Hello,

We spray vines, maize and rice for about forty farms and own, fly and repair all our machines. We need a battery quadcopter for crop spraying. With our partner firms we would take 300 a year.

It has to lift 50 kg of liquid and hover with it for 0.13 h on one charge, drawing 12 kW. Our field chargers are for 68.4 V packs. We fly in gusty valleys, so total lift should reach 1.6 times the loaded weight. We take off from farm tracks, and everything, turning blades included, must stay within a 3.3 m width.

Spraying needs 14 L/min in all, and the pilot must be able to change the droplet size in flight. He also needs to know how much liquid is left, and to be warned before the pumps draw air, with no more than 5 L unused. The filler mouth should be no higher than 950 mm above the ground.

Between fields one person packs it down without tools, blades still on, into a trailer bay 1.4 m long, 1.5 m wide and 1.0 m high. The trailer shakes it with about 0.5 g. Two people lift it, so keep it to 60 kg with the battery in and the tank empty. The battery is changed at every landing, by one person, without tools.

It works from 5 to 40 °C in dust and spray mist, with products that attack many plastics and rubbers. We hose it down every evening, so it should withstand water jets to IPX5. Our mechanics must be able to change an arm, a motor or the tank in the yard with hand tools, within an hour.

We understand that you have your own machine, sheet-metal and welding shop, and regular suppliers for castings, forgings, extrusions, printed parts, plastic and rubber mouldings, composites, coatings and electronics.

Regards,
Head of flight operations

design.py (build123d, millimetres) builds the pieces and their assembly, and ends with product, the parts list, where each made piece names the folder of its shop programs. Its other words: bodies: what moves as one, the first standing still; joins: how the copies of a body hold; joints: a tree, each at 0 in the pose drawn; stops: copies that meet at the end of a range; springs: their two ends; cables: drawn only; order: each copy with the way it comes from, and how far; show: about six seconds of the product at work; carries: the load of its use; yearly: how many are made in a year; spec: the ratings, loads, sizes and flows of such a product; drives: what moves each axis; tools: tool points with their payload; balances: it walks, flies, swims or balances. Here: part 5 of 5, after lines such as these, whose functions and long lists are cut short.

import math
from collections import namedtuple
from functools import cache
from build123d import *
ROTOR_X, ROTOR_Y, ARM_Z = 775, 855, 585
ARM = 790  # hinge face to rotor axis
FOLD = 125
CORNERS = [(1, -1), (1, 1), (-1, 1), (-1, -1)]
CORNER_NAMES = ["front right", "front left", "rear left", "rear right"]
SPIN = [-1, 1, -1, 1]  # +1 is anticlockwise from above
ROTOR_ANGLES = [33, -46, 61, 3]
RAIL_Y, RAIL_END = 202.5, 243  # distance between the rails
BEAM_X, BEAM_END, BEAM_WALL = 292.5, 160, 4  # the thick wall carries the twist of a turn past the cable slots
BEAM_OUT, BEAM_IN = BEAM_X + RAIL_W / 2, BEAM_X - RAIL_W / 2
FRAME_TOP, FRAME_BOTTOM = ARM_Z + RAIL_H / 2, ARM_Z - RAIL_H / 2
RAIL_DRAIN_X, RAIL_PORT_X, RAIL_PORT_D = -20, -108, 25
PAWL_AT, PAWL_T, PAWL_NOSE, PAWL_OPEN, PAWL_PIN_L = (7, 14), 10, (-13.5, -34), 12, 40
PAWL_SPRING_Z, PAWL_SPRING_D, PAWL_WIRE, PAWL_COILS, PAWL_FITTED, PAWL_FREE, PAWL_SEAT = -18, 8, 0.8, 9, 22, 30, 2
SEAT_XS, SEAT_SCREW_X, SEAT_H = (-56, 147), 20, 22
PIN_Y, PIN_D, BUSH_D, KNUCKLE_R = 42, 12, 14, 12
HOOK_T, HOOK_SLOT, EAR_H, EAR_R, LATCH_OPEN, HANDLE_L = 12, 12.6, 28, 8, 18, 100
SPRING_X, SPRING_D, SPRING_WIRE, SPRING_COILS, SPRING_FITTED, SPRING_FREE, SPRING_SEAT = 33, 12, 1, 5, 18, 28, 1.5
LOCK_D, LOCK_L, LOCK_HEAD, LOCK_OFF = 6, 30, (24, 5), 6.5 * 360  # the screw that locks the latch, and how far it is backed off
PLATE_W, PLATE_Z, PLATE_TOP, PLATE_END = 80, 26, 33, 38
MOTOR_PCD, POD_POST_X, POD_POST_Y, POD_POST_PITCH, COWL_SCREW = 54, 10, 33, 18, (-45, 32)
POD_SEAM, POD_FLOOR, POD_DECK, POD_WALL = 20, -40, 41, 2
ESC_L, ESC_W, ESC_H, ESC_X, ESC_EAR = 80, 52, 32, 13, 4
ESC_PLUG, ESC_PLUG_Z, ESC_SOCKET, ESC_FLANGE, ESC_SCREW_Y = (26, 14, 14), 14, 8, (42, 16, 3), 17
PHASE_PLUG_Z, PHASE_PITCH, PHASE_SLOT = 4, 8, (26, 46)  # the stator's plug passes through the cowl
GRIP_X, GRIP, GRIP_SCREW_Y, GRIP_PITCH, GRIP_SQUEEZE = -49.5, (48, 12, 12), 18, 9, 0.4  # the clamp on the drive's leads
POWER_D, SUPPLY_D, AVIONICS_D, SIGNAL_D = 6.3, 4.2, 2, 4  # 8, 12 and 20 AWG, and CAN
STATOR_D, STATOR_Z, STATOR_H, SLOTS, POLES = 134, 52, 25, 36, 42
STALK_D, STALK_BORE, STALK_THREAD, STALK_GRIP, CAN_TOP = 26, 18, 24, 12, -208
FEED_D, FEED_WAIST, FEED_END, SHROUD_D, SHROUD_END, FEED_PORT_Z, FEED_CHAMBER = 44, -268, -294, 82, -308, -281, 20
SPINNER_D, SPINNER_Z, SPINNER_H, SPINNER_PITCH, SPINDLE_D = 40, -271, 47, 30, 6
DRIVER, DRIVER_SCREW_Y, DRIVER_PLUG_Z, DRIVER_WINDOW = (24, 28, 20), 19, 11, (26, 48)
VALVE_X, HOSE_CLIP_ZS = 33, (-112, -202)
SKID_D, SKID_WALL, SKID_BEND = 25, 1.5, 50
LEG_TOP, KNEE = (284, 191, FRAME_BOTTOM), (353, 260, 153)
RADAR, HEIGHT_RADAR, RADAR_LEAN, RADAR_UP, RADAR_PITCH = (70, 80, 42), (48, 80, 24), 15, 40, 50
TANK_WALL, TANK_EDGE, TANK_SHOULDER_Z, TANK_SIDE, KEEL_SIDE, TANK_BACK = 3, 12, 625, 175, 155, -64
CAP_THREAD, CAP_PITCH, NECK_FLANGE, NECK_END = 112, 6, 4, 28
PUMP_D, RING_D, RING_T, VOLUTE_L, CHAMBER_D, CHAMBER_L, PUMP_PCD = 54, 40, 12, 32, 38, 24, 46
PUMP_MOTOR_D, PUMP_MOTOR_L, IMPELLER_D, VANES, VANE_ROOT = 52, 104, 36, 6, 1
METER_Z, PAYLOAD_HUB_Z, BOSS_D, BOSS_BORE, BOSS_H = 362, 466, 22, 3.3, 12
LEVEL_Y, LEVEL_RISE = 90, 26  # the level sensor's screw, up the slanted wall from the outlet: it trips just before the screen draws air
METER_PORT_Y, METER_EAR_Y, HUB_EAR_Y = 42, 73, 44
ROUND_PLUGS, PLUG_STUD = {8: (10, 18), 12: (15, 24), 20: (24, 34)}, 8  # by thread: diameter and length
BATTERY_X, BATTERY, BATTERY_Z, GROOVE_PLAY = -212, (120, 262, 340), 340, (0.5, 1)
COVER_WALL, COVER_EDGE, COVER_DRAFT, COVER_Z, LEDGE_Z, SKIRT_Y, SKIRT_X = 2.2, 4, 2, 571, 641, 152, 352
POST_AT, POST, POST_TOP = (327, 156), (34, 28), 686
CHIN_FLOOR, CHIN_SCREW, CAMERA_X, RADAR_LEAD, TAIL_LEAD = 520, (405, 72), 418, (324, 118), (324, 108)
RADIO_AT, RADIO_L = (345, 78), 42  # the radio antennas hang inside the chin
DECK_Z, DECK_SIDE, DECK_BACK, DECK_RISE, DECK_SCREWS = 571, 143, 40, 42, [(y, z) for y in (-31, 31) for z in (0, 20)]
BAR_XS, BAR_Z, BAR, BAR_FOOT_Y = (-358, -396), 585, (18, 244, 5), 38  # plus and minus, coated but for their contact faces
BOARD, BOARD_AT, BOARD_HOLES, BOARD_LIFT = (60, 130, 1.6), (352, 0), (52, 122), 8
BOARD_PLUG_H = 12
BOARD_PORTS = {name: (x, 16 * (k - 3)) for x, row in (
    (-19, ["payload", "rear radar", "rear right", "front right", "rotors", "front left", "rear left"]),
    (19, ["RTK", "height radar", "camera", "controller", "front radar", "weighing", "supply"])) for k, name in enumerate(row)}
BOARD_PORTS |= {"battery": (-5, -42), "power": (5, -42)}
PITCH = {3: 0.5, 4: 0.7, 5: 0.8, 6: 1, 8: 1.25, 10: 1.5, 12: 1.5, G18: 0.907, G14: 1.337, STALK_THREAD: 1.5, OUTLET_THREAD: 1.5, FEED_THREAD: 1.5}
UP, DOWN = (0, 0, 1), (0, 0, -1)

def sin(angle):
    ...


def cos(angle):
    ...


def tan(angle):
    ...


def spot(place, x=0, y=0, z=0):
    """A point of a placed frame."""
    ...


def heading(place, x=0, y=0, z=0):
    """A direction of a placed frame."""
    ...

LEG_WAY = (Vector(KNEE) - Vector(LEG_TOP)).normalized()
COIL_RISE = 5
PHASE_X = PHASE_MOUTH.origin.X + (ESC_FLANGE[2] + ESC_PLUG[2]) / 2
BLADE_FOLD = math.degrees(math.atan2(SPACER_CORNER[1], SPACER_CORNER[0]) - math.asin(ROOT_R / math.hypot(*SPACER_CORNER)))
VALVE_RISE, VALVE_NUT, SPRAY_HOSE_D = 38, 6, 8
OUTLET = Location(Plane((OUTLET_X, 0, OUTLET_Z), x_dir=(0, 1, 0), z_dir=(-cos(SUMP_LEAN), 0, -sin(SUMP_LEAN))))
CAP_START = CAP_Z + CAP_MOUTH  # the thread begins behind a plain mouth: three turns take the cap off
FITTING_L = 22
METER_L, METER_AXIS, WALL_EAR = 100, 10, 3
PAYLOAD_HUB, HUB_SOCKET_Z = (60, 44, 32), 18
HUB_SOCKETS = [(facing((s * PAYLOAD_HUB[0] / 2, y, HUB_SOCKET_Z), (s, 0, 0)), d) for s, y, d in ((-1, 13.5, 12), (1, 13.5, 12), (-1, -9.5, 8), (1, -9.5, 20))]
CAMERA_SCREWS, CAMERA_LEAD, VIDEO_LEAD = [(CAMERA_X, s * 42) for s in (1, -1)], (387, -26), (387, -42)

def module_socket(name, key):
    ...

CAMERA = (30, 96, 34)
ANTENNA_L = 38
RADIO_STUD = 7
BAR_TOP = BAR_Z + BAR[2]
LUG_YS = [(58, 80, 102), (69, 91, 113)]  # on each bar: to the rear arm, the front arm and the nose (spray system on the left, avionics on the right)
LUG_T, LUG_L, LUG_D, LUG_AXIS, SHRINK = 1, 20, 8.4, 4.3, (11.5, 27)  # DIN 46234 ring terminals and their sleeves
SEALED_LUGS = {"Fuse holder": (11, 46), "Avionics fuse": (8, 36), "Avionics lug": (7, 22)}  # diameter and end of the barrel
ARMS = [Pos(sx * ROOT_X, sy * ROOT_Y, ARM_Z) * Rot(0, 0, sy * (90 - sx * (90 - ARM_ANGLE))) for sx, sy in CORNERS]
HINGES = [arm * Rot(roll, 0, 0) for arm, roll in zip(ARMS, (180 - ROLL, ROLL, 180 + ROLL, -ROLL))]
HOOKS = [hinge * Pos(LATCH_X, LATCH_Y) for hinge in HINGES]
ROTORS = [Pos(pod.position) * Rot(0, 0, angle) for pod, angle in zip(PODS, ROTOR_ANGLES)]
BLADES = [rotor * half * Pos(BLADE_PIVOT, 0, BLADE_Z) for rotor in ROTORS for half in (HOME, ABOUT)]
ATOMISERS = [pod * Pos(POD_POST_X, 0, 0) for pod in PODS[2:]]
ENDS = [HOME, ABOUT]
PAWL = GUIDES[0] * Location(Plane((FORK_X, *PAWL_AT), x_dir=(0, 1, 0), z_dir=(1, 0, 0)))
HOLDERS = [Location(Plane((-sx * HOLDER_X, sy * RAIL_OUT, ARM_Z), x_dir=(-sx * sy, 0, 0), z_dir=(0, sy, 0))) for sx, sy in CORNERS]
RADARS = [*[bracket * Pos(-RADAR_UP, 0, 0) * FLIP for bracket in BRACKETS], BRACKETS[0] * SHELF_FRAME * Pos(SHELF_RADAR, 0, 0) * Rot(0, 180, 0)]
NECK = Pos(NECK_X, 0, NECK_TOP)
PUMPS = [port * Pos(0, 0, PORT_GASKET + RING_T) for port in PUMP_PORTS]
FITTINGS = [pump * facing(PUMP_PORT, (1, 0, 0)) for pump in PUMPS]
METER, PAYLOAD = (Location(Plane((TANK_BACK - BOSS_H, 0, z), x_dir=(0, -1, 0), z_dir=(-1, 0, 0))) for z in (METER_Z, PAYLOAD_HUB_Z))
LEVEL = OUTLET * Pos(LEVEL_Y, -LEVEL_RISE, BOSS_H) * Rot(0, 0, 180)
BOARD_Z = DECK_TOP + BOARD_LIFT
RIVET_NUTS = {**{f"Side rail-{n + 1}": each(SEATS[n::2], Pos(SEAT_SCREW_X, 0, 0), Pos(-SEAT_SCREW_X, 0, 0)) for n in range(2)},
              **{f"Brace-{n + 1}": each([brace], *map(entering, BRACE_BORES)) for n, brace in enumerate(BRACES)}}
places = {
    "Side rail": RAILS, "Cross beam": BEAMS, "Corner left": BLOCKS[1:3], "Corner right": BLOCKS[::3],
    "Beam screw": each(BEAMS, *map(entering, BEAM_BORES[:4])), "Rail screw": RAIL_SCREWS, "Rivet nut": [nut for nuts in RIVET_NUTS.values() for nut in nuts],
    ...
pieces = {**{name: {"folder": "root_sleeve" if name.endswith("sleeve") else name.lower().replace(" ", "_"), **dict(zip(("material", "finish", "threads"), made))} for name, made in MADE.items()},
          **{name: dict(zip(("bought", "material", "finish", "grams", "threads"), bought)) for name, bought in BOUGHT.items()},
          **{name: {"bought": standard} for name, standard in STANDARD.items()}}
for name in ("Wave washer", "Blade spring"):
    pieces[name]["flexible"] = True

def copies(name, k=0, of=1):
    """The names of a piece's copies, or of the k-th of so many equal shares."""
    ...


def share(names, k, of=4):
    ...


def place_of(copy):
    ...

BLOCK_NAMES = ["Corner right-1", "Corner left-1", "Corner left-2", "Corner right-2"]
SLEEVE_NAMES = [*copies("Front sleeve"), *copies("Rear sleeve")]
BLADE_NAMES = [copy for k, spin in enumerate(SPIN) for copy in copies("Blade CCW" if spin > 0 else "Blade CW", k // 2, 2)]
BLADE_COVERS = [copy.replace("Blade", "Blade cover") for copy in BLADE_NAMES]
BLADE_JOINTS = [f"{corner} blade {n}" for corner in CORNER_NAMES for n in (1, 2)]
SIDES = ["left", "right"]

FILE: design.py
ON_ARM = ["Fold pin", "Fold washer", "Fold nut", "Latch pin", "Latch spring", "Arm tube", "Tube screw", "Root boot", "Motor mount", "Clamp screw", "Pod cowl", "Cowl screw", "Motor base",
          "Stator", "Motor screw", "Bearing outer ring", "Wave washer", "Speed controller", "Drive plug", "Phase plug", "Flange screw", "Lead clamp", "Grip screw", "Pod pillar", "Pod bowl"]
ON_ATOMISER = ["Atomiser hanger", "Hanger screw", "Atomiser stalk", "Atomiser can", "Atomiser feed", "Atomiser motor", "Feed screw", "Drip valve", "Valve stud", "Hose clip",
               "Atomiser driver", "Driver screw", "Driver plug"]
ON_ROTOR = ["Bearing inner ring", "Bearing spacer", "Crown spacer", "Rotor shaft", "Rotor crown", "Rotor yoke", "Magnet ring", "Yoke screw", "Shaft washer", "Shaft screw",
            "Hub plate", "Hub spacer", "Hub screw", "Blade washer", "Blade spring", "Blade sleeve", "Blade bolt", "Blade nut"]


def hinge(name, on, moves, place, **more):
    return {"name": name, "type": "hinge", "on": on, "moves": moves, "at": list(place.position), "axis": list(heading(place, z=1)), **more}


def stowed(k):
    """The joint values that lay a rotor's blades back along its arm, splayed to clear the tank and the other arm."""
    sx, sy = CORNERS[k]
    along_arm = math.degrees(math.atan2(*reversed(tuple(heading(ARMS[k], x=1))[:2])))
    turn = along_arm + 90 + sx * sy * (9 if sx > 0 else 28) - ROTOR_ANGLES[k]
    return {f"{CORNER_NAMES[k]} rotor": round(turn) % 360, BLADE_JOINTS[2 * k]: 90, BLADE_JOINTS[2 * k + 1]: -90}


def unlatched(k):
    return {f"{CORNER_NAMES[k]} lock": LOCK_OFF, f"{CORNER_NAMES[k]} latch": LATCH_OPEN}


bodies = {"frame": ["Side rail-1"], "cap": ["Filler cap-1", "Cap gasket-1", "Breather-1"], "battery": ["Battery-1"], "battery catch": ["Battery catch-1"]}
joints = [{**hinge("filler cap", "frame", "cap", NECK), "type": "screw", "pitch": CAP_PITCH, "range": [0, 360 * (NECK_END - CAP_START) / CAP_PITCH], "comes_out": True},
          hinge("battery catch", "frame", "battery catch", PAWL, range=[0, PAWL_OPEN]),
          {**hinge("battery", "frame", "battery", Pos(BATTERY_X, 0, ARM_Z)), "type": "slide", "range": [0, 320], "comes_out": True,
           "after": {"battery catch": PAWL_OPEN}, "holds_by": "hand"}]
stops = [{"joint": "battery", "at": 0, "between": ["Battery-1", "Battery guide-1"]},
         *[{"joint": "battery catch", "at": end, "between": ["Battery catch-1", "Battery guide-1"]} for end in (0, PAWL_OPEN)]]
spring = places["Catch spring"][0]
drives, springs = [], [{"copy": "Catch spring-1", "from": ["frame", list(spring.position)], "to": ["battery catch", list(spot(spring, z=PAWL_FITTED))]}]
LUG_NAMES = [*copies("Cable lug"), "Return lug-1"]
RIVET_HOSTS = dict(zip(copies("Rivet nut"), [host for host, nuts in RIVET_NUTS.items() for nut in nuts]))
joins = [*[["Tank-1", copy, "weld"] for copy in ("Filler neck-1", "Tank outlet-1", *copies("Tank boss"), *copies("Tank shoe"))],  # spin welds in a jig
         *[[shoe, cell, "rests"] for shoe, cell in zip(copies("Tank shoe"), copies("Load cell"))], ["Strainer-1", "Filler neck-1", "rests"], ["Cap gasket-1", "Filler cap-1", "press"],
         *[[antenna, "Hood-1", "glue"] for antenna in copies("Antenna")], ["Receiver-1", "RTK unit-1", "glue"], ["Weighing module-1", "Power module-1", "glue"],  # foam tape
         ["Catch pivot-1", "Battery guide-1", "press"], ["Socket gasket-1", "Battery socket-1", "glue"], ["Outlet screen-1", "Drain plug-1", "press"],
         ["Plus potting-1", "Bus bar-1", "glue"], ["Minus potting-1", "Bus bar-2", "glue"],
         *[[sleeve, lug, "press"] for sleeve, lug in zip(copies("Lug sleeve"), LUG_NAMES)],  # shrunk on
         *[[nut, "Nose deck-1", "press"] for nut in copies("Chin nut")], *[[nut, host, "crimp"] for nut, host in RIVET_HOSTS.items()]]  # set with a pulling tool

for k, corner in enumerate(CORNER_NAMES):
    n, (arm, rotor, latch, lock, fold) = k + 1, (f"{corner} {part}" for part in ("arm", "rotor", "latch", "lock", "fold"))
    front, left, block, sleeve, hook = k < 2, CORNERS[k][1] > 0, BLOCK_NAMES[k], SLEEVE_NAMES[k], f"Latch hook-{n}"
    bodies[arm] = [sleeve, *share(ON_ARM, k), *(copies("Bowl screw", k, 2) if front else share(ON_ATOMISER, k - 2, 2))]
    bodies[latch], bodies[lock], bodies[rotor] = [hook], [f"Lock screw-{n}"], share(ON_ROTOR, k)
    # Both rotors of a side are stowed first; the rear arm folds under the front arm. One side is folded after the other, which keeps the weight between the feet;
    # a placard at each front latch says so, since the empty craft tips back with both front arms folded and both rear arms out.
    after = {**stowed(k), **stowed(3 - k), **unlatched(k), **unlatched(3 - k), **({} if front else {f"{CORNER_NAMES[3 - k]} fold": FOLD})}
    joints += [hinge(fold, "frame", arm, HINGES[k] * Pos(0, PIN_Y), range=[0, FOLD], after=after, holds_by=[hook, f"Catch pin-{n}"]),  # open; folded, its clip holds it
               hinge(latch, arm, latch, HOOKS[k], range=[0, LATCH_OPEN], after={lock: LOCK_OFF}),
               {**hinge(lock, latch, lock, places["Lock screw"][k], range=[0, LOCK_OFF]), "type": "screw", "pitch": PITCH[LOCK_D]}, hinge(rotor, arm, rotor, ROTORS[k] * Pos(0, 0, STATOR_Z))]
    stops += [{"joint": fold, "at": 0, "between": [sleeve, block]}, {"joint": fold, "at": FOLD, "between": [f"Arm tube-{n}", f"Arm clip-{n}"]},  # it springs the jaws apart, and they hold it
              {"joint": latch, "at": 0, "between": [hook, f"Catch pin-{n}"]},  # with the arm folded it runs on to its toe
              {"joint": latch, "at": LATCH_OPEN, "between": [hook, sleeve]}, {"joint": lock, "at": 0, "between": [f"Lock screw-{n}", sleeve]}]
    spring = places["Latch spring"][k]
    springs.append({"copy": f"Latch spring-{n}", "from": [arm, list(spring.position)], "to": [latch, list(spot(spring, z=SPRING_FITTED))]})
    drives.append({"joint": rotor, "by": [f"Stator-{n}", f"Magnet ring-{n}"], "rated": 15, "peak": 30, "speed": 2600 * 6})  # 238 N at 1920 rpm and 13.4 N m; 430 N at 2580 and 24
    for b in (2 * k, 2 * k + 1):
        tang, bush = f"Blade tang-{b + 1}", f"Blade bush-{b + 1}"
        bodies[BLADE_JOINTS[b]] = [BLADE_NAMES[b], BLADE_COVERS[b], tang, bush]
        joins += [[bush, tang, "press"], *[[*pair, "glue"] for pair in ((BLADE_COVERS[b], BLADE_NAMES[b]), (tang, BLADE_NAMES[b]), (tang, BLADE_COVERS[b]))]]  # toughened epoxy on abraded faces, in a jig
        joints.append(hinge(BLADE_JOINTS[b], rotor, BLADE_JOINTS[b], BLADES[b], range=[-BLADE_FOLD, BLADE_FOLD], holds_by=[f"Blade spring-{b + 1}", BLADE_COVERS[b]]))
        stops += [{"joint": BLADE_JOINTS[b], "at": s * BLADE_FOLD, "between": [BLADE_NAMES[b], f"Hub spacer-{n}"]} for s in (1, -1)]
    joins += [*[[bush, block, "press"] for bush in copies("Fold bush", k, 4)], [f"Catch pin-{n}", block, "press"], [f"Latch pin-{n}", sleeve, "press"],
              [block, f"Side rail-{1 if left else 2}", "glue"], [block, f"Cross beam-{k // 2 + 1}", "glue"],  # epoxy carries the arm's moment, the screws stop it peeling
              [f"Arm tube-{n}", sleeve, "glue"], [f"Motor mount-{n}", f"Arm tube-{n}", "clamp"], [f"Brace saddle-{n}", f"Brace-{k // 2 + 1}", "glue"],
              [f"Bearing outer ring-{2 * k + 1}", f"Motor base-{n}", "press"], [f"Rotor shaft-{n}", f"Rotor crown-{n}", "press"],
              [f"Magnet ring-{n}", f"Rotor yoke-{n}", "glue"], [f"Root boot-{n}", sleeve, "press"], [f"Foot-{n}", f"Skid-{1 if left else 2}", "press"]]  # rubber stretched on
for k, side in enumerate(SIDES):
    n, disc, pump = k + 1, f"{side} disc", f"{side} pump"
    bodies[disc], bodies[pump] = share(["Atomiser spindle", "Disc hub", "Atomiser disc", "Disc washer", "Disc screw"], k, 2), share(["Pump shaft", "Impeller", "Impeller screw"], k, 2)
    joints += [hinge(disc, f"rear {side} arm", disc, ATOMISERS[k] * Pos(0, 0, SPINNER_Z + 10)), hinge(pump, "frame", pump, PUMPS[k] * Pos(0, 0, VOLUTE_L + 30))]
    joins += [[clip, f"Atomiser stalk-{n}", "clamp"] for clip in copies("Hose clip", k, 2)]
    drives += [{"joint": disc, "by": [f"Atomiser motor-{n}", f"Atomiser spindle-{n}"], "rated": 0.35, "peak": 0.45, "speed": 15000 * 6},  # 8 L/min takes 0.32 N m at that speed
               {"joint": pump, "by": [f"Pump motor-{n}", f"Pump shaft-{n}"], "rated": 0.1, "peak": 0.2, "speed": 11000 * 6}]  # 8 L/min each, at 2 bar


# ---- Order of assembly

def put(names, way=UP, travel=60):
    """Steps for copies that come from a direction of their own frame; those that come the same way share a step."""
    steps = {}
    for copy in [names] if isinstance(names, str) else names:
        steps.setdefault(tuple(round(v, 4) for v in heading(place_of(copy), *way)), []).append(copy)
    return [{"put": alike, "from": list(source), "travel": travel} for source, alike in steps.items()]


def first(*names):
    return [{"put": list(names)}]


def unit(name, steps, source, travel):
    """A unit that is built aside, then put in."""
    return [{"group": name, "steps": steps}, {"put": [f"@{name}"], "from": list(source), "travel": travel}]


def rivet_nuts(*hosts):
    return put([nut for nut, host in RIVET_HOSTS.items() if host in hosts], UP, 15)


def frame_end(e):
    steps = [*first(f"Cross beam-{e + 1}"), *put(copies("Slot trim", e, 2), UP, 10)]
    for k in (2 * e, 2 * e + 1):
        steps += [*put(BLOCK_NAMES[k], (0, CORNERS[k][1], 0), 50), *put(copies("Fold bush", k, 4), UP, 30), *put(f"Catch pin-{k + 1}", DOWN, 50)]
    return steps + put(copies("Beam screw", e, 2))


def skid_unit(n, corners):
    steps = [*first(f"Skid-{n}"), *[{"put": [f"Foot-{k + 1}"], "along": f"Skid-{n}"} for k in corners]]
    for k in corners:
        steps += [*put(f"Leg sleeve-{k + 1}", UP, 30), *put(f"Leg socket-{k + 1}", UP, 70), *put(f"Leg bolt-{k + 1}"), *put(f"Leg nut-{k + 1}", UP, 20)]
    return steps


def brace_unit(e):
    carrier, radars = ("Radar bracket-1", {0: "Radar-1", 2: "Height radar-1"}) if e == 0 else ("Radar plate-1", {1: "Radar-2"})
    steps = first(carrier)
    for r, radar in radars.items():
        steps += [*put(radar), *put(copies("Radar screw", r, 3), UP, 14)]
    return [*first(f"Brace-{e + 1}"), *rivet_nuts(f"Brace-{e + 1}"), *put(copies("Brace saddle", e, 2), UP, 30),
            *unit(f"radar set {e + 1}", steps, heading(ENDS[e], x=1), 70), *put(copies("Bracket screw", e, 2), UP, 20)]


def atomiser_steps(a, bowl, out):
    """The head is screwed in while its lead hangs free. That lead is then drawn up through the hanger and plugged to the driver; the arm's lead is plugged in with the bowl held low."""
    own = lambda name: copies(name, a - 1, 2)
    head = [*first(*own("Atomiser feed")), *put(own("Atomiser motor") + own("Atomiser spindle"), UP, 100), *put(own("Feed screw"), UP, 70),
            *put(own("Disc hub"), DOWN), *put(own("Atomiser disc"), DOWN), *put(own("Disc washer")), *put(own("Disc screw"))]
    arm_plug, motor_plug = own("Driver plug")
    return [*first(*own("Atomiser hanger")), *put(own("Atomiser stalk"), DOWN), *[step for clip in own("Hose clip") for step in put(clip, DOWN, 120)], *put(own("Atomiser can"), DOWN),
            *unit(f"spray head {a}", head, DOWN, 60), *put(own("Drip valve") + own("Valve stud")),
            *put(bowl), *unit(f"driver {a}", [*first(*own("Atomiser driver")), *put(motor_plug, UP, 20)], UP, 90), *put(own("Driver screw"), UP, 70),
            {"put": [arm_plug], "path": [list(out * -10), [0, 0, 70]]}]


def arm_steps(k):
    n, corner, out = k + 1, CORNER_NAMES[k], heading(ARMS[k], x=1)
    own = lambda name: copies(name, k, 4)
    rings = [list(pair) for pair in zip(own("Bearing outer ring"), own("Bearing inner ring"))]
    plates, grips, flange_screws, pegs = own("Hub plate"), own("Lead clamp"), own("Flange screw"), own("Tube screw")
    steps = [*unit(f"{corner} tube", [*first(SLEEVE_NAMES[k]), *put(own("Root boot")), *put(own("Arm tube"), (1, 0, 0), 80), *put(pegs[0], UP, 20)], out, 60),
             *put(own("Fold pin"), UP, 90), *put(own("Fold washer"), UP, 20), *put(own("Fold nut"), UP, 20),
             *put(own("Latch spring"), UP, 30), *put(own("Latch hook"), (0, -1, 0), 25), *put(own("Latch pin"), DOWN, 50), *put(own("Lock screw"), UP, 40),
             *put(own("Motor mount"), (1, 0, 0), 80), *put(pegs[1], UP, 20), *put(own("Clamp screw")), *put(own("Pod cowl")), *put(own("Cowl screw")),
             *unit(f"{corner} stator", [*first(*own("Motor base")), *put(rings[0], DOWN, 20), *put(own("Bearing spacer")),
                                        *put(own("Wave washer"), UP, 20), *put(rings[1], UP, 20), *put(own("Stator"))], UP, 60),
             *put(own("Motor screw")), *put(own("Crown spacer")),
             *unit(f"{corner} bell", [*first(*own("Rotor yoke")), *put(own("Magnet ring")), *put(own("Rotor crown")), *put(own("Yoke screw"), UP, 15), *put(own("Rotor shaft"), UP, 90)], UP, 80),
             *put(own("Shaft washer"), UP, 20), *put(own("Shaft screw"), UP, 30),
             *put(grips[0], (0, -1, 0)),
             *unit(f"{corner} controller", [*first(*own("Speed controller")), *put(own("Drive plug"), UP, 20), *put(flange_screws[:2], UP, 20)], DOWN, 90), *put(own("Pod pillar")),
             *put(grips[1], (0, 1, 0)), *put(own("Grip screw")), {"put": own("Phase plug"), "path": [list(out * 10), [0, 0, -60]]}, *put(flange_screws[2:], UP, 45)]
    if k < 2:
        steps += [*put(own("Pod bowl"), DOWN, 90), *put(copies("Bowl screw", k, 2))]
    else:
        steps += [*unit(f"{corner} atomiser", atomiser_steps(k - 1, *own("Pod bowl"), out), DOWN, 90), *put(copies("Hanger screw", k - 2, 2))]
    blades = [step for b in (2 * k, 2 * k + 1) for step in unit(f"{BLADE_JOINTS[b]} shell", [
        *first(f"Blade tang-{b + 1}"), *put(f"Blade bush-{b + 1}", UP, 20), *put(BLADE_NAMES[b]), *put(BLADE_COVERS[b], DOWN)], UP, 60)]
    propeller = [*first(plates[0]), *put(own("Hub spacer")), *put(own("Blade spring"), UP, 20), *blades, *put(own("Blade sleeve"), UP, 20),
                 *put(own("Blade washer"), UP, 20), *put(plates[1]), *put(own("Blade bolt")), *put(own("Blade nut"), UP, 20)]
    return steps + [*unit(f"{corner} propeller", propeller, UP, 60), *put(own("Hub screw"))]


def pump_steps(k):
    n = k + 1
    pump = [*first(f"Pump motor-{n}", f"Pump shaft-{n}"), *put(f"Pump seal-{n}", DOWN, 30), *put(f"Impeller-{n}", DOWN, 30), *put(f"Impeller screw-{n}", UP, 20),
            *put(f"Pump housing-{n}", DOWN, 50),
            *put(copies("Pump screw", k, 2), UP, 80), *put(f"Lock ring-{n}", DOWN, 40), *put(f"Port gasket-{n + 2}", DOWN, 30)]
    return unit(f"{SIDES[k]} pump unit", pump, heading(PUMPS[k], z=1), 40) + put(f"Hose fitting-{n}", UP, 20)


def deck_steps(e, name, extra):
    return [*unit(f"{name.lower()} unit", [*first(f"{name}-1"), *extra, *put(copies("Cover pillar", e, 2)), *put(copies("Pillar screw", e, 2))], heading(ENDS[e], x=1), 60),
            *put(copies("Deck screw", e, 2), UP, 14)]


order = [
    *frame_end(0), *put(copies("Side rail"), (-1, 0, 0), 50), *unit("rear end", frame_end(1), (-1, 0, 0), 50),
    *rivet_nuts(*copies("Side rail")), *put(copies("Port grommet"), UP, 10),
    *put(copies("Rail screw"), UP, 85), *put(copies("Battery guide"), (0, -1, 0), 30), *put(copies("Guide sleeve"), DOWN, 85), *put(copies("Guide screw"), UP, 100),
    *put("Catch spring-1", UP, 40), *put("Battery catch-1", (-1, 0, 0), 50), *put("Catch pivot-1", UP, 45),
    *put("Middle beam-1", (0, 1, 0), 70), *put(copies("Crush sleeve"), DOWN, 30),
    *[step for k, corner in enumerate(CORNER_NAMES) for step in unit(
        f"{corner} holder", [*first(f"Arm holder-{k + 1}"), *put(f"Arm clip-{k + 1}"), *put(f"Clip screw-{k + 1}", UP, 70), *put(f"Clip nut-{k + 1}", UP, 70)], heading(HOLDERS[k], z=1), 40)],
    *put(copies("Holder screw"), UP, 70), *put(copies("Holder nut"), UP, 20), *put(copies("Load cell")), *put(copies("Tank seat")), *put(copies("Seat screw")),
    *unit("landing gear", [*skid_unit(1, (1, 2)), *unit("front brace", brace_unit(0), (0, -1, 0), 40), *unit("rear brace", brace_unit(1), (0, -1, 0), 40),
                           *unit("right skid", skid_unit(2, (0, 3)), (0, -1, 0), 40), *put(copies("Brace screw"), UP, 40)], DOWN, 60), *put(copies("Socket screw"), UP, 70),
    *deck_steps(1, "Tail deck", [*put(copies("Bar insulator")), *put(copies("Insulator screw")), *put(copies("Grommet")[-1:], UP, 10)]),
    *unit("power socket", [*first("Battery socket-1"), *put("Socket gasket-1", UP, 30), *put(copies("Bus bar"), DOWN), *put(copies("Terminal screw")), *put("Signal plug-2", UP, 20)], UP, 70),
    *put(copies("Plug screw")), *put(copies("Bar screw")), *put([f"{name}-1" for name in SEALED_LUGS]),
    *[step for lug, sleeve in zip(LUG_NAMES, copies("Lug sleeve")) for step in (
        {"group": f"{lug} with sleeve", "steps": [*first(lug), *put(sleeve, UP, 20)]}, {"put": [f"@{lug} with sleeve"], "path": [[0, 0, 10], [-25, 0, 0], [0, 0, 40]]})],
    *put(copies("Lug screw")), *[{"put": [f"{pole} potting-1"], "in_place": "poured"} for pole in ("Plus", "Minus")],
    *deck_steps(0, "Nose deck", [*put(copies("Chin nut")), *put(copies("Grommet")[:-1], UP, 10), *put(copies("Board pillar")), *put(copies("Board screw", 0, 2)),
                                 *put(copies("Radio antenna"), DOWN, 20), *put(copies("Antenna nut"), UP, 20),
                                 *put(["Flight controller-1", "Power module-1", "RTK unit-1"]), *put(copies("Module screw")[2:]), *put("Camera-1", DOWN), *put(copies("Module screw")[:2])]),
    *put("Hub board-1"), *put(copies("Board screw", 1, 2)), *put(["Weighing module-1", "Receiver-1"]),
    *put("Chin-1", DOWN, 70), *put(copies("Chin screw"), UP, 70),
    *[step for k in range(4) for step in arm_steps(k)],
    *unit("hood unit", [*first("Hood-1"), *put(copies("Antenna"), DOWN, 120)], UP, 90), *put("Tail cover-1", UP, 90), *put(copies("Wing screw")), *put(copies("Cover screw")),
    *unit("tank unit", [*first("Tank-1"), *put("Filler neck-1"), *put("Tank outlet-1"), *put(copies("Tank boss"), UP, 20), *put(copies("Tank shoe"), DOWN, 20),
                        *put("Lock ring-3", UP, 40), *put("Port gasket-1", DOWN, 30), *put("Pump cross-1", UP, 30),
                        *put("Port gasket-2", UP, 20), *unit("screen unit", [*first("Drain plug-1"), *put("Outlet screen-1", DOWN, 20)], heading(OUTLET, z=1), 150), *pump_steps(0), *pump_steps(1),
                        *put(["Flow meter-1", "Payload hub-1", "Level sensor-1"], UP, 30), *put(copies("Boss screw"), UP, 40),
                        *put([*copies("Payload plug"), "Signal plug-1", "Supply plug-1"], UP, 20), *put("Strainer-1", UP, 110)], UP, 540),
    *[{"put": [copy], "path": [[0, 0, -1], aside, [0, 0, -40]]} for copy, aside in zip(copies("Tank keeper"), ([0, 120, 0], [-26, 0, 0]))], *put(copies("Keeper screw"), UP, 30),
    *unit("cap unit", [*first("Filler cap-1"), *put("Cap gasket-1", UP, 30), *put("Breather-1", UP, 20)], UP, 40),
    *put("Battery-1", UP, 360)]  # it turns the catch aside

# A route is a list of corners, drawn for the left side and turned over for the right.

RED, BLACK_LEAD, HOSE, SPRAY_HOSE = "red rubber", "black rubber", "white plastic", "#3c3d40 plastic"
SPINNER_LEAD_D, MOTOR_LEAD_D, RADAR_D, SENSOR_D, COAX_D, FEED_HOSE_D = 5, 4, 3.5, 3, 2.5, 12
LANE = 3.3  # two lanes run in rails and beams, this far from the middle
REAR_LEVEL, SIGNAL_LOW, FRONT_LEVEL, SUPPLY_LEVEL, SIGNAL_LEVEL, SPRAY_LEVEL, CELL_LEVEL = (ARM_Z + z for z in (-9.8, -8, -3.3, 2, 6.4, 9, 11))
MIDDLE_LEVEL, TOP_LEVEL = ARM_Z + 4.2, ARM_Z + 20  # thin leads lie between the lanes, and over them in the beams
TWIST_R, TWIST_PITCH, TWIST_START = 14, 90, 235  # the leads lie in a loose twist in each tube: 110 of slack for the fold
# Across each fold they share a braided sleeve, which is left undrawn
ESC_FACE, RISER_X, PLUG_Z = ESC_X - ESC_L / 2 - ESC_PLUG[2], 320, BOARD_Z + BOARD[2] + BOARD_PLUG_H


def rounded(corners, d, body="frame"):
    """Points and directions along a route whose corners are bent to 3.3 diameters, or as wide as there is room for."""
    points = [Vector(p) for p in corners]
    ways = [(b - a).normalized() for a, b in zip(points, points[1:])]
    wanted = [0, *[3.3 * d * tan(a.get_angle(b) / 2) for a, b in zip(ways, ways[1:])], 0]
    room = [min(1, (b - a).length / (wanted[k] + wanted[k + 1] + 0.01)) for k, (a, b) in enumerate(zip(points, points[1:]))]
    stations = [(points[0], ways[0])]
    for k in range(1, len(ways)):
        reach = wanted[k] * min(room[k - 1], room[k])
        stations += [(points[k] - ways[k - 1] * reach, ways[k - 1]), (points[k] + ways[k] * reach, ways[k])]
    stations.append((points[-1], ways[-1]))
    return [(body, at, way) for (at, way), (after, _) in zip(stations, [*stations[1:], (Vector(), None)]) if (after - at).length > 1]


def cable(d, finish, stations, hand=1):
    return {"d": d, "finish": finish, "through": [[body if hand > 0 else body.replace("left", "right"), *[[v.X, hand * v.Y, v.Z] for v in (at, way)]] for body, at, way in stations]}


def lead(corners, d=SIGNAL_D, finish=BLACK_LEAD, hand=1):
    return cable(d, finish, rounded(corners, d), hand)


def arm_spot(end, along, across, z):
    """A point on the left front (end 1) or rear (-1) arm; across is toward the side rail."""
    return spot(ARMS[1 if end > 0 else 2], along, end * across, z)


def into_arm(end, across, level, x=None, y=None):
    """From the corner where a lane at x or y meets the arm's line, on to the hinge."""
    start, way = arm_spot(end, 0, across, level - ARM_Z), heading(ARMS[1 if end > 0 else 2], x=1)
    return [start + way * ((x - start.X) / way.X if y is None else (y - start.Y) / way.Y), start - way * 2]


def down_arm(d, finish, hand, end, route, angle, twist, in_pod):
    """A lead from the frame through fold and tube into the pod."""
    body, steps = f"{'front' if end > 0 else 'rear'} left arm", round(twist / 90)
    axis = heading(ARMS[1 if end > 0 else 2], x=1)
    stations = rounded(route, d)
    stations.append((body, stations[-1][1] + axis * 170, axis))
    for k in range(steps + 1):
        along, a = TWIST_START + TWIST_PITCH * twist / 360 * k / steps, angle + twist * k / steps
        at = arm_spot(end, along, TWIST_R * cos(a), TWIST_R * sin(a))
        swirl = arm_spot(end, along, TWIST_R * (cos(a) - sin(a)), TWIST_R * (sin(a) + cos(a))) - at
        stations.append((body, at, (axis * TWIST_PITCH + swirl * 2 * math.pi * (0.85 if k in (0, steps) else 1)).normalized()))
    last = (-190, TWIST_R * cos(angle + twist + 50), TWIST_R * sin(angle + twist + 50))
    corners = [last, (last[0] + 20, *last[1:]), *in_pod]
    return cable(d, finish, stations + rounded([arm_spot(end, ARM + x, y, z) for x, y, z in corners], d, body), hand)


def gripped(y):
    """Through the lead clamp into the drive's plug."""
    return [(x, y, ESC_PLUG_Z) for x in (GRIP_X - 26, ESC_FACE)]


def from_lug(pole, k, level, start=9):
    """From a bus bar's lug through the slot of the rear beam, and along the beam."""
    x, y, z = -BEAM_X + LANE * (1 - 2 * pole), LUG_YS[pole][k], BAR_TOP + LUG_AXIS
    return [(BAR_XS[pole] + start, y, z), (max(BAR_XS[0] + SHRINK[1], BAR_XS[pole] + start + 4), y, z), (x, y - 2 * (k == 2), z - 2), (x, y + (21, 32, 26)[k], level)]


def round_corner(end, lane, level):
    """Where a lane turns between rail and beam; lane 1 is the outer one."""
    return end * (BEAM_X + lane * LANE), RAIL_Y + lane * LANE, level


def arch(port, hand, y, level, height, lane):
    """From a plug of the hub board over to the slot of the front beam, and along the beam."""
    x_port, y_port = BOARD_AT[0] + BOARD_PORTS[port][0], hand * BOARD_PORTS[port][1]
    return [(x_port, y_port, PLUG_Z), (x_port, y_port, height), (RISER_X + 2, y, height), (RISER_X + 2, y, level), (BEAM_X + lane * LANE, y, level)]


def to_plug(port, height):
    x, y = BOARD_AT[0] + BOARD_PORTS[port][0], BOARD_PORTS[port][1]
    return [(x, y, height), (x, y, PLUG_Z)]


def plugged(name, key, reach):
    """From a module's socket straight out."""
    return [spot(places[name][0] * module_socket(name, key), z=z) for z in (0, reach)]


def other_side(corners):
    return [(x, -y, z) for x, y, z in corners]


def rail_port(lane, level, x):
    """From the front corner back along the rail, and out through its port."""
    return [round_corner(1, lane, level), (x, RAIL_Y + lane * LANE, level)]


def down_leg(end):
    """Tied along the inner side of a left leg, from its socket to above the brace."""
    points = [Vector(LEG_TOP) + LEG_WAY * ((z - LEG_TOP[2]) / LEG_WAY.Z) for z in (500, 470, 310)]
    return [(end * p.X, p.Y - SKID_D / 2 - gap, p.Z) for p, gap in zip(points, (11, 3, 3))]


def radar_gland(k):
    """Toward a radar's gland, drawn on the left."""
    at = spot(RADARS[k], 0, RADAR[1] / 2 + 8, 9)
    return [(at.X, abs(at.Y) + reach, at.Z) for reach in (60, 0)]


def coiled(top, bottom, turns):
    """The motor's lead down the left stalk, with 35 of slack in a loose coil."""
    r, pitch, place = (STALK_BORE - MOTOR_LEAD_D) / 2 - 1.5, 40, ATOMISERS[0]
    start = (top + bottom + turns * pitch) / 2
    coil = [(spot(place, r * cos(a), r * sin(a), start - pitch * a / 360), heading(place, -r * sin(a), r * cos(a), -pitch / 2 / math.pi)) for a in range(0, round(360 * turns) + 1, 90)]
    return [("rear left arm", at, way) for at, way in [(spot(place, z=top), Vector(DOWN)), *coil, (spot(place, z=bottom), Vector(DOWN))]]


HUB_X, HUB_LOW = TANK_BACK - BOSS_H - 16, PAYLOAD_HUB_Z - PAYLOAD_HUB[1] / 2
HUB_PLUGS = [(end.X, abs(end.Y), end.Z) for end in (spot(PAYLOAD * at, z=ROUND_PLUGS[d][1]) for at, d in HUB_SOCKETS[1:])]  # atomiser, signals and supply, drawn on the left
HOSE_Z, DRIVER_END, DRIVER_Z = PLATE_Z - ESC_H - 6, POD_POST_X - DRIVER[0] / 2 - ROUND_PLUGS[12][1], POD_FLOOR + DRIVER_PLUG_Z
METER_X, SPRAY_X, SPRAY_Y, WINDOW_SHIFT = TANK_BACK - BOSS_H - METER_AXIS, -114, 146, 13
SPRAY_OUT = POD_POST_X + VALVE_X


def under_battery(y):
    """Through the middle beam, and aside into the window of the battery's guide."""
    return [(x, y + shift, SPRAY_LEVEL) for x, shift in ((-152, 0), (-186, WINDOW_SHIFT))]


# Rails:
#   68.4 V (78.3 V charged), 175 A in loaded hover and 480 A for seconds: battery (fuse, electronic switch) > socket > two potted bus bars > an 8 AWG pair, a lead clamp
#       and a screwed plug to each speed controller.
#   68.4 V, 21 A for spraying: bus bars > 40 A fuse > 12 AWG pair > power module (switch, 25 A limit) > 12 AWG pair > 40 A plug > payload hub > two pump motors, each with
#       its own driver, and through 16 A plugs the two atomiser drivers (8 A each).
#   12 V, 1.5 A for accessories: the same input of the power module > first converter > hub board (3 A fuse) > three radars, camera and lamps, weighing module,
#       payload hub (flow meter, level sensor).
#   12 V, 1 A for avionics: bus bars > 5 A fuse > 20 AWG pair > second input and converter of the power module > hub board (2 A fuse; the accessories' rail backs it up
#       through a diode) > 5 V regulator > flight controller and through it the receiver; and through a current limiter the RTK unit.
# Each rotor motor: three phase leads and a screwed plug to the speed controller under it, which takes CAN from its plug on the hub board. No brakes or encoders.
# Each atomiser motor: a three-core lead and a plug to the driver on its hanger, which takes supply and CAN from the payload hub.
# Battery: CAN (charge, cell voltages, temperature, warnings) through its socket to the hub board. Power module: CAN for its switch and meter from the hub board.
# Load cells: a lead each through rail and front beam to the weighing module. Camera: CAN from the hub board, and a video lead to the receiver.
# Antennas: coaxial leads from the two in the hood to the RTK unit, with loops that let the hood rise 150 before they are unplugged; and from the two in the chin to the receiver.
# Stop: disarming by radio stops all drives; the battery's switch cuts every rail.
# The leads are laid in the ducts before the frame is bonded. An arm, a motor, an atomiser or the tank comes off by its plugs and push-in fittings.
cables = []
for hand, side in zip((1, -1), SIDES):
    for pole, colour in enumerate((RED, BLACK_LEAD)):
        lane = 2 * pole - 1
        rear = [*from_lug(pole, 0, REAR_LEVEL), (-BEAM_X - lane * LANE, BEAM_END + 20, REAR_LEVEL), *into_arm(-1, -lane * LANE, REAR_LEVEL + 4, x=-BEAM_X - lane * LANE)]
        front = [*from_lug(pole, 1, FRONT_LEVEL), round_corner(-1, lane, FRONT_LEVEL), *into_arm(1, lane * LANE, FRONT_LEVEL, y=RAIL_Y + lane * LANE)]
        cables += [down_arm(POWER_D, colour, hand, -1, rear, -90 - 36 * lane, 1140, [((-135, 3, 16), (-110, 13, 5))[pole], *gripped(GRIP_PITCH * lane)]),
                   down_arm(POWER_D, colour, hand, 1, front, -90 + 65 * lane, 1210, gripped(-GRIP_PITCH * lane))]
    (rear_y, rear_z), (front_y, front_z) = ((80, 620), (87, 627)) if hand < 0 else ((76, 614), (86, 622))
    rear = [*arch(f"rear {side}", hand, rear_y, SIGNAL_LEVEL, rear_z + 8, 1), round_corner(1, 1, SIGNAL_LEVEL), *into_arm(-1, 11, SIGNAL_LEVEL, y=RAIL_Y + LANE)]
    front = arch(f"front {side}", hand, front_y, SIGNAL_LOW, front_z + 8, 0) + into_arm(1, 0, SIGNAL_LOW, x=BEAM_X)
    cables += [down_arm(SIGNAL_D, BLACK_LEAD, hand, -1, rear, 18, 1140, [(-140, -7, 4), (-105, 0, 4), *gripped(0)]),
               down_arm(SIGNAL_D, BLACK_LEAD, hand, 1, front, -90, 1210, gripped(0))]
    cables += [cable(POWER_D, BLACK_LEAD, rounded([arm_spot(end, ARM + PHASE_X, y, z) for z in (PHASE_PLUG_Z + ESC_PLUG[1] / 2, STATOR_Z - COIL_RISE)], POWER_D, f"{name} left arm"), hand)
               for end, name in ((1, "front"), (-1, "rear")) for y in (-PHASE_PITCH, 0, PHASE_PITCH)]
    # liquid: pump > flow meter > atomiser
    cables.append(cable(FEED_HOSE_D, HOSE, [*[("frame", spot(FITTINGS[0], z=z), heading(FITTINGS[0], z=1)) for z in (8, FITTING_L)],
                                            *[("frame", Vector(METER_X, METER_PORT_Y, METER_Z - METER_L / 2 + z), Vector(UP)) for z in (0, 12)]], hand))
    hose = [(METER_X, METER_PORT_Y, METER_Z + METER_L / 2 - 12), (METER_X, METER_PORT_Y, 428), (SPRAY_X, SPRAY_Y, 466), (SPRAY_X, SPRAY_Y, SPRAY_LEVEL),
            *under_battery(SPRAY_Y), *into_arm(-1, -2.5, SPRAY_LEVEL, y=SPRAY_Y + WINDOW_SHIFT)]
    x, y, z = HUB_PLUGS[0]
    spinner = [(x, y, z), (x, y + 14, z), (SPRAY_X - 10, SPRAY_Y + 7.5, 532), (SPRAY_X - 10, SPRAY_Y + 7.5, SPRAY_LEVEL),
               *under_battery(SPRAY_Y + 7.5), *into_arm(-1, 5.5, SPRAY_LEVEL, y=SPRAY_Y + 7.5 + WINDOW_SHIFT)]
    cables += [down_arm(SPRAY_HOSE_D, SPRAY_HOSE, hand, -1, hose, 162, 1140, [(-120, 0, HOSE_Z), (SPRAY_OUT, 0, HOSE_Z), (SPRAY_OUT, 0, FEED_PORT_Z + VALVE_RISE - 11)]),
               down_arm(SPINNER_LEAD_D, BLACK_LEAD, hand, -1, spinner, 90, 1140, [(-120, -10, -13), (DRIVER_END - 24, -8, -16), (DRIVER_END - 8, 0, DRIVER_Z), (DRIVER_END, 0, DRIVER_Z)]),
               cable(MOTOR_LEAD_D, BLACK_LEAD, coiled(POD_FLOOR - ROUND_PLUGS[12][1], SPINNER_Z + SPINNER_H, 2.5), hand)]
    gland = [spot(PUMPS[0], PUMP_MOTOR_D / 2 + reach, 0, VOLUTE_L + PUMP_MOTOR_L - 14) for reach in (8, 30)]
    cables.append(lead([*gland, (TANK_BACK - 5, 120, 335), (TANK_BACK - 5, 120, 420), (TANK_BACK - 5, 60, 434), (HUB_X + 6, 18, 428), (HUB_X + 6, 18, HUB_LOW)], hand=hand))
    # load cells
    for k, (lane, x) in enumerate(zip((1, -1), SEAT_XS)):
        y = 106.5 + 3.5 * lane
        rail = [(x, RAIL_Y, FRAME_TOP), (x, RAIL_Y, ARM_Z + 19), (x + 24, RAIL_Y + lane * LANE, ARM_Z + 19), (180, RAIL_Y + lane * LANE, ARM_Z + 19), (204, RAIL_Y + lane * LANE, CELL_LEVEL),
                round_corner(1, lane, CELL_LEVEL), (BEAM_X + lane * LANE, y, CELL_LEVEL)]
        socket = plugged("Weighing module", f"{side} {k}", 18 if hand > 0 else 39 + 3 * lane)[::-1]
        route = [(RISER_X, y, CELL_LEVEL), *socket] if hand > 0 else [(RISER_X - 4, y, CELL_LEVEL), (RISER_X - 4, y, socket[0].Z), *other_side(socket)]
        cables.append(lead(rail + route, SENSOR_D, hand=hand))

for pole, colour in enumerate((RED, BLACK_LEAD)):
    lane, socket = 2 * pole - 1, plugged("Power module", f"battery {pole}", 0)[0]
    cables.append(lead([*from_lug(pole, 2, SUPPLY_LEVEL, (SEALED_LUGS["Fuse holder"][1], 9)[pole]), round_corner(-1, lane, SUPPLY_LEVEL), round_corner(1, lane, SUPPLY_LEVEL),
                        (BEAM_X + lane * LANE, socket.Y, SUPPLY_LEVEL), socket], SUPPLY_D, colour))
    # to the payload hub, along the right rail
    socket, y, port, (hub_x, hub_y, hub_z) = other_side(plugged("Power module", f"payload {pole}", 22)), 95 + 2.5 * lane, RAIL_PORT_X - 3 * lane, HUB_PLUGS[2]
    high = 642 + 2.5 * lane
    cables.append(lead([*socket, (*socket[1][:2], high), (366, 50, high), (RISER_X + 6, y, high), (RISER_X + 6, y, SUPPLY_LEVEL), (BEAM_X + lane * LANE, y, SUPPLY_LEVEL), *rail_port(lane, SUPPLY_LEVEL, port),
                        (port, 170, SUPPLY_LEVEL), (port + 10, 170, 490), (hub_x - 2.2 * lane, hub_y + 30, hub_z), (hub_x - 2.2 * lane, hub_y, hub_z)], SUPPLY_D, colour, -1))
    # the avionics' own pair, along the right rail and through the front beam
    start, y, level = SEALED_LUGS[("Avionics fuse", "Avionics lug")[pole]][1], -LUG_YS[pole][2], MIDDLE_LEVEL + lane * AVIONICS_D / 2
    socket, over = plugged("Power module", "avionics", 0)[0] + Vector(0, 0, lane * AVIONICS_D / 2), TOP_LEVEL + lane * AVIONICS_D / 2
    cables.append(lead([(BAR_XS[pole] + start, y, BAR_TOP + LUG_AXIS), (-BEAM_OUT, y, BAR_TOP + LUG_AXIS), (-BEAM_X, y - 4, BAR_TOP + LUG_AXIS + 2 + lane), (-BEAM_X, -150, level),
                        *other_side([round_corner(-1, 0, level), *[(RAIL_PORT_X + x, RAIL_Y, level + z) for x, z in ((-40, 0), (-16, 3), (16, 3), (40, 0))], round_corner(1, 0, level)]),
                        (BEAM_X, -128, level), (BEAM_X, -108, over - 6), (BEAM_X, -60, over - 6), (BEAM_X, 0, socket.Z - 4),
                        (BEAM_X, socket.Y, socket.Z), socket], AVIONICS_D, colour))
hub_x, hub_y, hub_z = HUB_PLUGS[1]
data_end = FRAME_TOP - ROUND_PLUGS[8][1]
cables += [
    # battery data, along the left rail
    lead([(-BEAM_X, 0, data_end), (-BEAM_X, 0, data_end - 16), (-BEAM_X, 24, data_end - 16), (-BEAM_X, 50, TOP_LEVEL), (-BEAM_X, 108, TOP_LEVEL), (-BEAM_X, 150, MIDDLE_LEVEL),
          round_corner(-1, 0, MIDDLE_LEVEL), round_corner(1, 0, MIDDLE_LEVEL), (BEAM_X, 150, MIDDLE_LEVEL), (BEAM_X, 108, TOP_LEVEL), (BEAM_X, 76, TOP_LEVEL), (BEAM_X, 58, SIGNAL_LEVEL),
          (RISER_X - 5, 58, SIGNAL_LEVEL), (RISER_X - 5, 58, 660), *to_plug("battery", 660)], SENSOR_D),
    # payload hub: 12 V and CAN from the hub board, along the left rail
    lead([*arch("payload", 1, 66, SIGNAL_LEVEL, 644, -1), *rail_port(-1, SIGNAL_LEVEL, RAIL_PORT_X), (RAIL_PORT_X, 170, SIGNAL_LEVEL), (RAIL_PORT_X + 10, 170, 490),
          (hub_x, hub_y + 30, hub_z), (hub_x, hub_y, hub_z)], RADAR_D),
    lead([(METER_X - 4, 0, METER_Z + 6), (METER_X - 4, 0, HUB_LOW)], SENSOR_D),
    lead([*[spot(LEVEL, 0, y, WALL_EAR) for y in (38, 85)], (TANK_BACK - BOSS_H - WALL_EAR, LEVEL_Y, 420), (HUB_X - 10, 60, 412), (HUB_X - 10, 9, 424), (HUB_X - 6, 9, HUB_LOW)], SENSOR_D),
    # radars
    lead([*arch("rear radar", -1, 73, SIGNAL_LEVEL, 621, -1), round_corner(1, -1, SIGNAL_LEVEL), (-160, RAIL_Y - LANE, SIGNAL_LEVEL), (-190, RAIL_Y - LANE, SUPPLY_LEVEL),
          round_corner(-1, -1, SUPPLY_LEVEL), (LANE - BEAM_X, TAIL_LEAD[1] + 20, SUPPLY_LEVEL), (LANE - BEAM_X, TAIL_LEAD[1], BAR_TOP + 2), *[(-TAIL_LEAD[0], TAIL_LEAD[1], z) for z in (BAR_TOP + 2, 545)],
          *down_leg(-1), *radar_gland(1)], RADAR_D, hand=-1),
    *[lead([*[(x, hand * y, z) for x, y, z in to_plug(port, 634)[::-1]], (RADAR_LEAD[0] + 22, 98, 634), (*RADAR_LEAD, 612), (*RADAR_LEAD, 503), *down_leg(1)[1:], *radar_gland(k)], RADAR_D, hand=hand)
      for port, hand, k in (("front radar", 1, 0), ("height radar", -1, 2))],
    # on the nose deck
    *[lead([*(out := plugged(module, "board", 14)), (out[1].X, out[1].Y, high), *to_plug(port, high)], d)
      for module, port, high, d in (("Power module", "supply", 616, SIGNAL_D), ("RTK unit", "RTK", 610, SENSOR_D))],
    lead([*(out := plugged("Power module", "data", 11)), (out[1].X, out[1].Y, 624), (361, 30, 624), *to_plug("power", 624)], SENSOR_D),
    lead([*plugged("Weighing module", "board", 26), (385, 46, 620), *to_plug("weighing", 620)], SENSOR_D),
    *[lead([*(out := plugged("Flight controller", port, reach)), *to_plug(port, out[1].Z)], d) for port, reach, d in (("controller", 20, SIGNAL_D), ("rotors", 32, SENSOR_D))],
    lead([(CAMERA_X - CAMERA[0] / 2, CAMERA_LEAD[1], DECK_Z - 16), (*CAMERA_LEAD, DECK_Z - 16), (*CAMERA_LEAD, 610), *to_plug("camera", 610)], SENSOR_D),
    lead([(CAMERA_X - CAMERA[0] / 2, VIDEO_LEAD[1], DECK_Z - 16), (*VIDEO_LEAD, DECK_Z - 16), *plugged("Receiver", "video", 50)[::-1]], SENSOR_D),
    lead([*plugged("Receiver", "controller", 20), *plugged("Flight controller", "receiver", 14)[::-1]], SENSOR_D),
    # antennas
    *[lead([(POST_AT[0], hand * POST_AT[1], POST_TOP - COVER_WALL - ANTENNA_L), (POST_AT[0], hand * POST_AT[1], 626), *loop,
            ((out := plugged("RTK unit", side, 10))[1].X, out[1].Y, 622), *out[::-1]], COAX_D) for hand, side, loop in (
        (1, "left", [(349, 110, 622), (425, 80, 632), (425, -40, 640), (360, -84, 626)]),
        (-1, "right", [(350, -116, 626), (420, -100, 636), (420, -62, 652), (360, -62, 662), (343, -104, 652)]))],
    *[lead([(RADIO_AT[0], hand * RADIO_AT[1], DECK_Z + RADIO_STUD), (RADIO_AT[0], hand * RADIO_AT[1], (out := plugged("Receiver", side, reach))[1].Z), *out[::-1]], COAX_D)
      for hand, side, reach in ((1, "left", 59), (-1, "right", 15))]]

SPRAYING = {**{f"{corner} rotor": 1080 * spin for corner, spin in zip(CORNER_NAMES, SPIN)}, **{f"{side} {part}": -2160 for side in SIDES for part in ("disc", "pump")}}
STOWING = {joint: value + SPRAYING.get(joint, 0) for k in range(4) for joint, value in {**stowed(k), f"{CORNER_NAMES[k]} lock": LOCK_OFF}.items()}

PEAK_THRUST = 430  # of each rotor: 1.8 times the take-off weight of 97 kg in all

product = {
    "name": "Aerofox S50PRO crop-spraying quadcopter",
    "yearly": 300,
    "pieces": pieces,
    "bodies": bodies,
    "joins": joins,
    "joints": joints,
    "stops": stops,
    "springs": springs,
    "drives": drives,
    "tools": [{"on": "Tank-1", "at": [70, 0, 560], "payload_kg": 50}],
    "carries": [{"on": ["Tank-1"], "newtons": 490}],
    "balances": True,
    "cables": cables,
    "order": order,
    "show": [{"move": SPRAYING, "seconds": 2.5, "steady": True},
             {"move": STOWING, "seconds": 0.8},
             {"move": {f"{corner} latch": LATCH_OPEN for corner in CORNER_NAMES}, "seconds": 0.2},
             *[{"move": {f"{end} {side} fold": FOLD}, "seconds": 0.8} for side in ("right", "left") for end in ("front", "rear")]],
    "spec": {"grams": 32300 + 14800, "size": [None, None, 850], "volts": 68.4, "watts": 12000, "run_hours": 0.13,  # with battery; in loaded hover
             "loads": [{"on": crown, "newtons": PEAK_THRUST, "way": list(UP)} for crown in copies("Rotor crown")],
             "flows": [{"of": "water", "bar": 2, "in": list(spot(OUTLET, z=-1)), "out": list(spot(fitting, z=-3)), "bore": 6} for fitting in FITTINGS]},
}
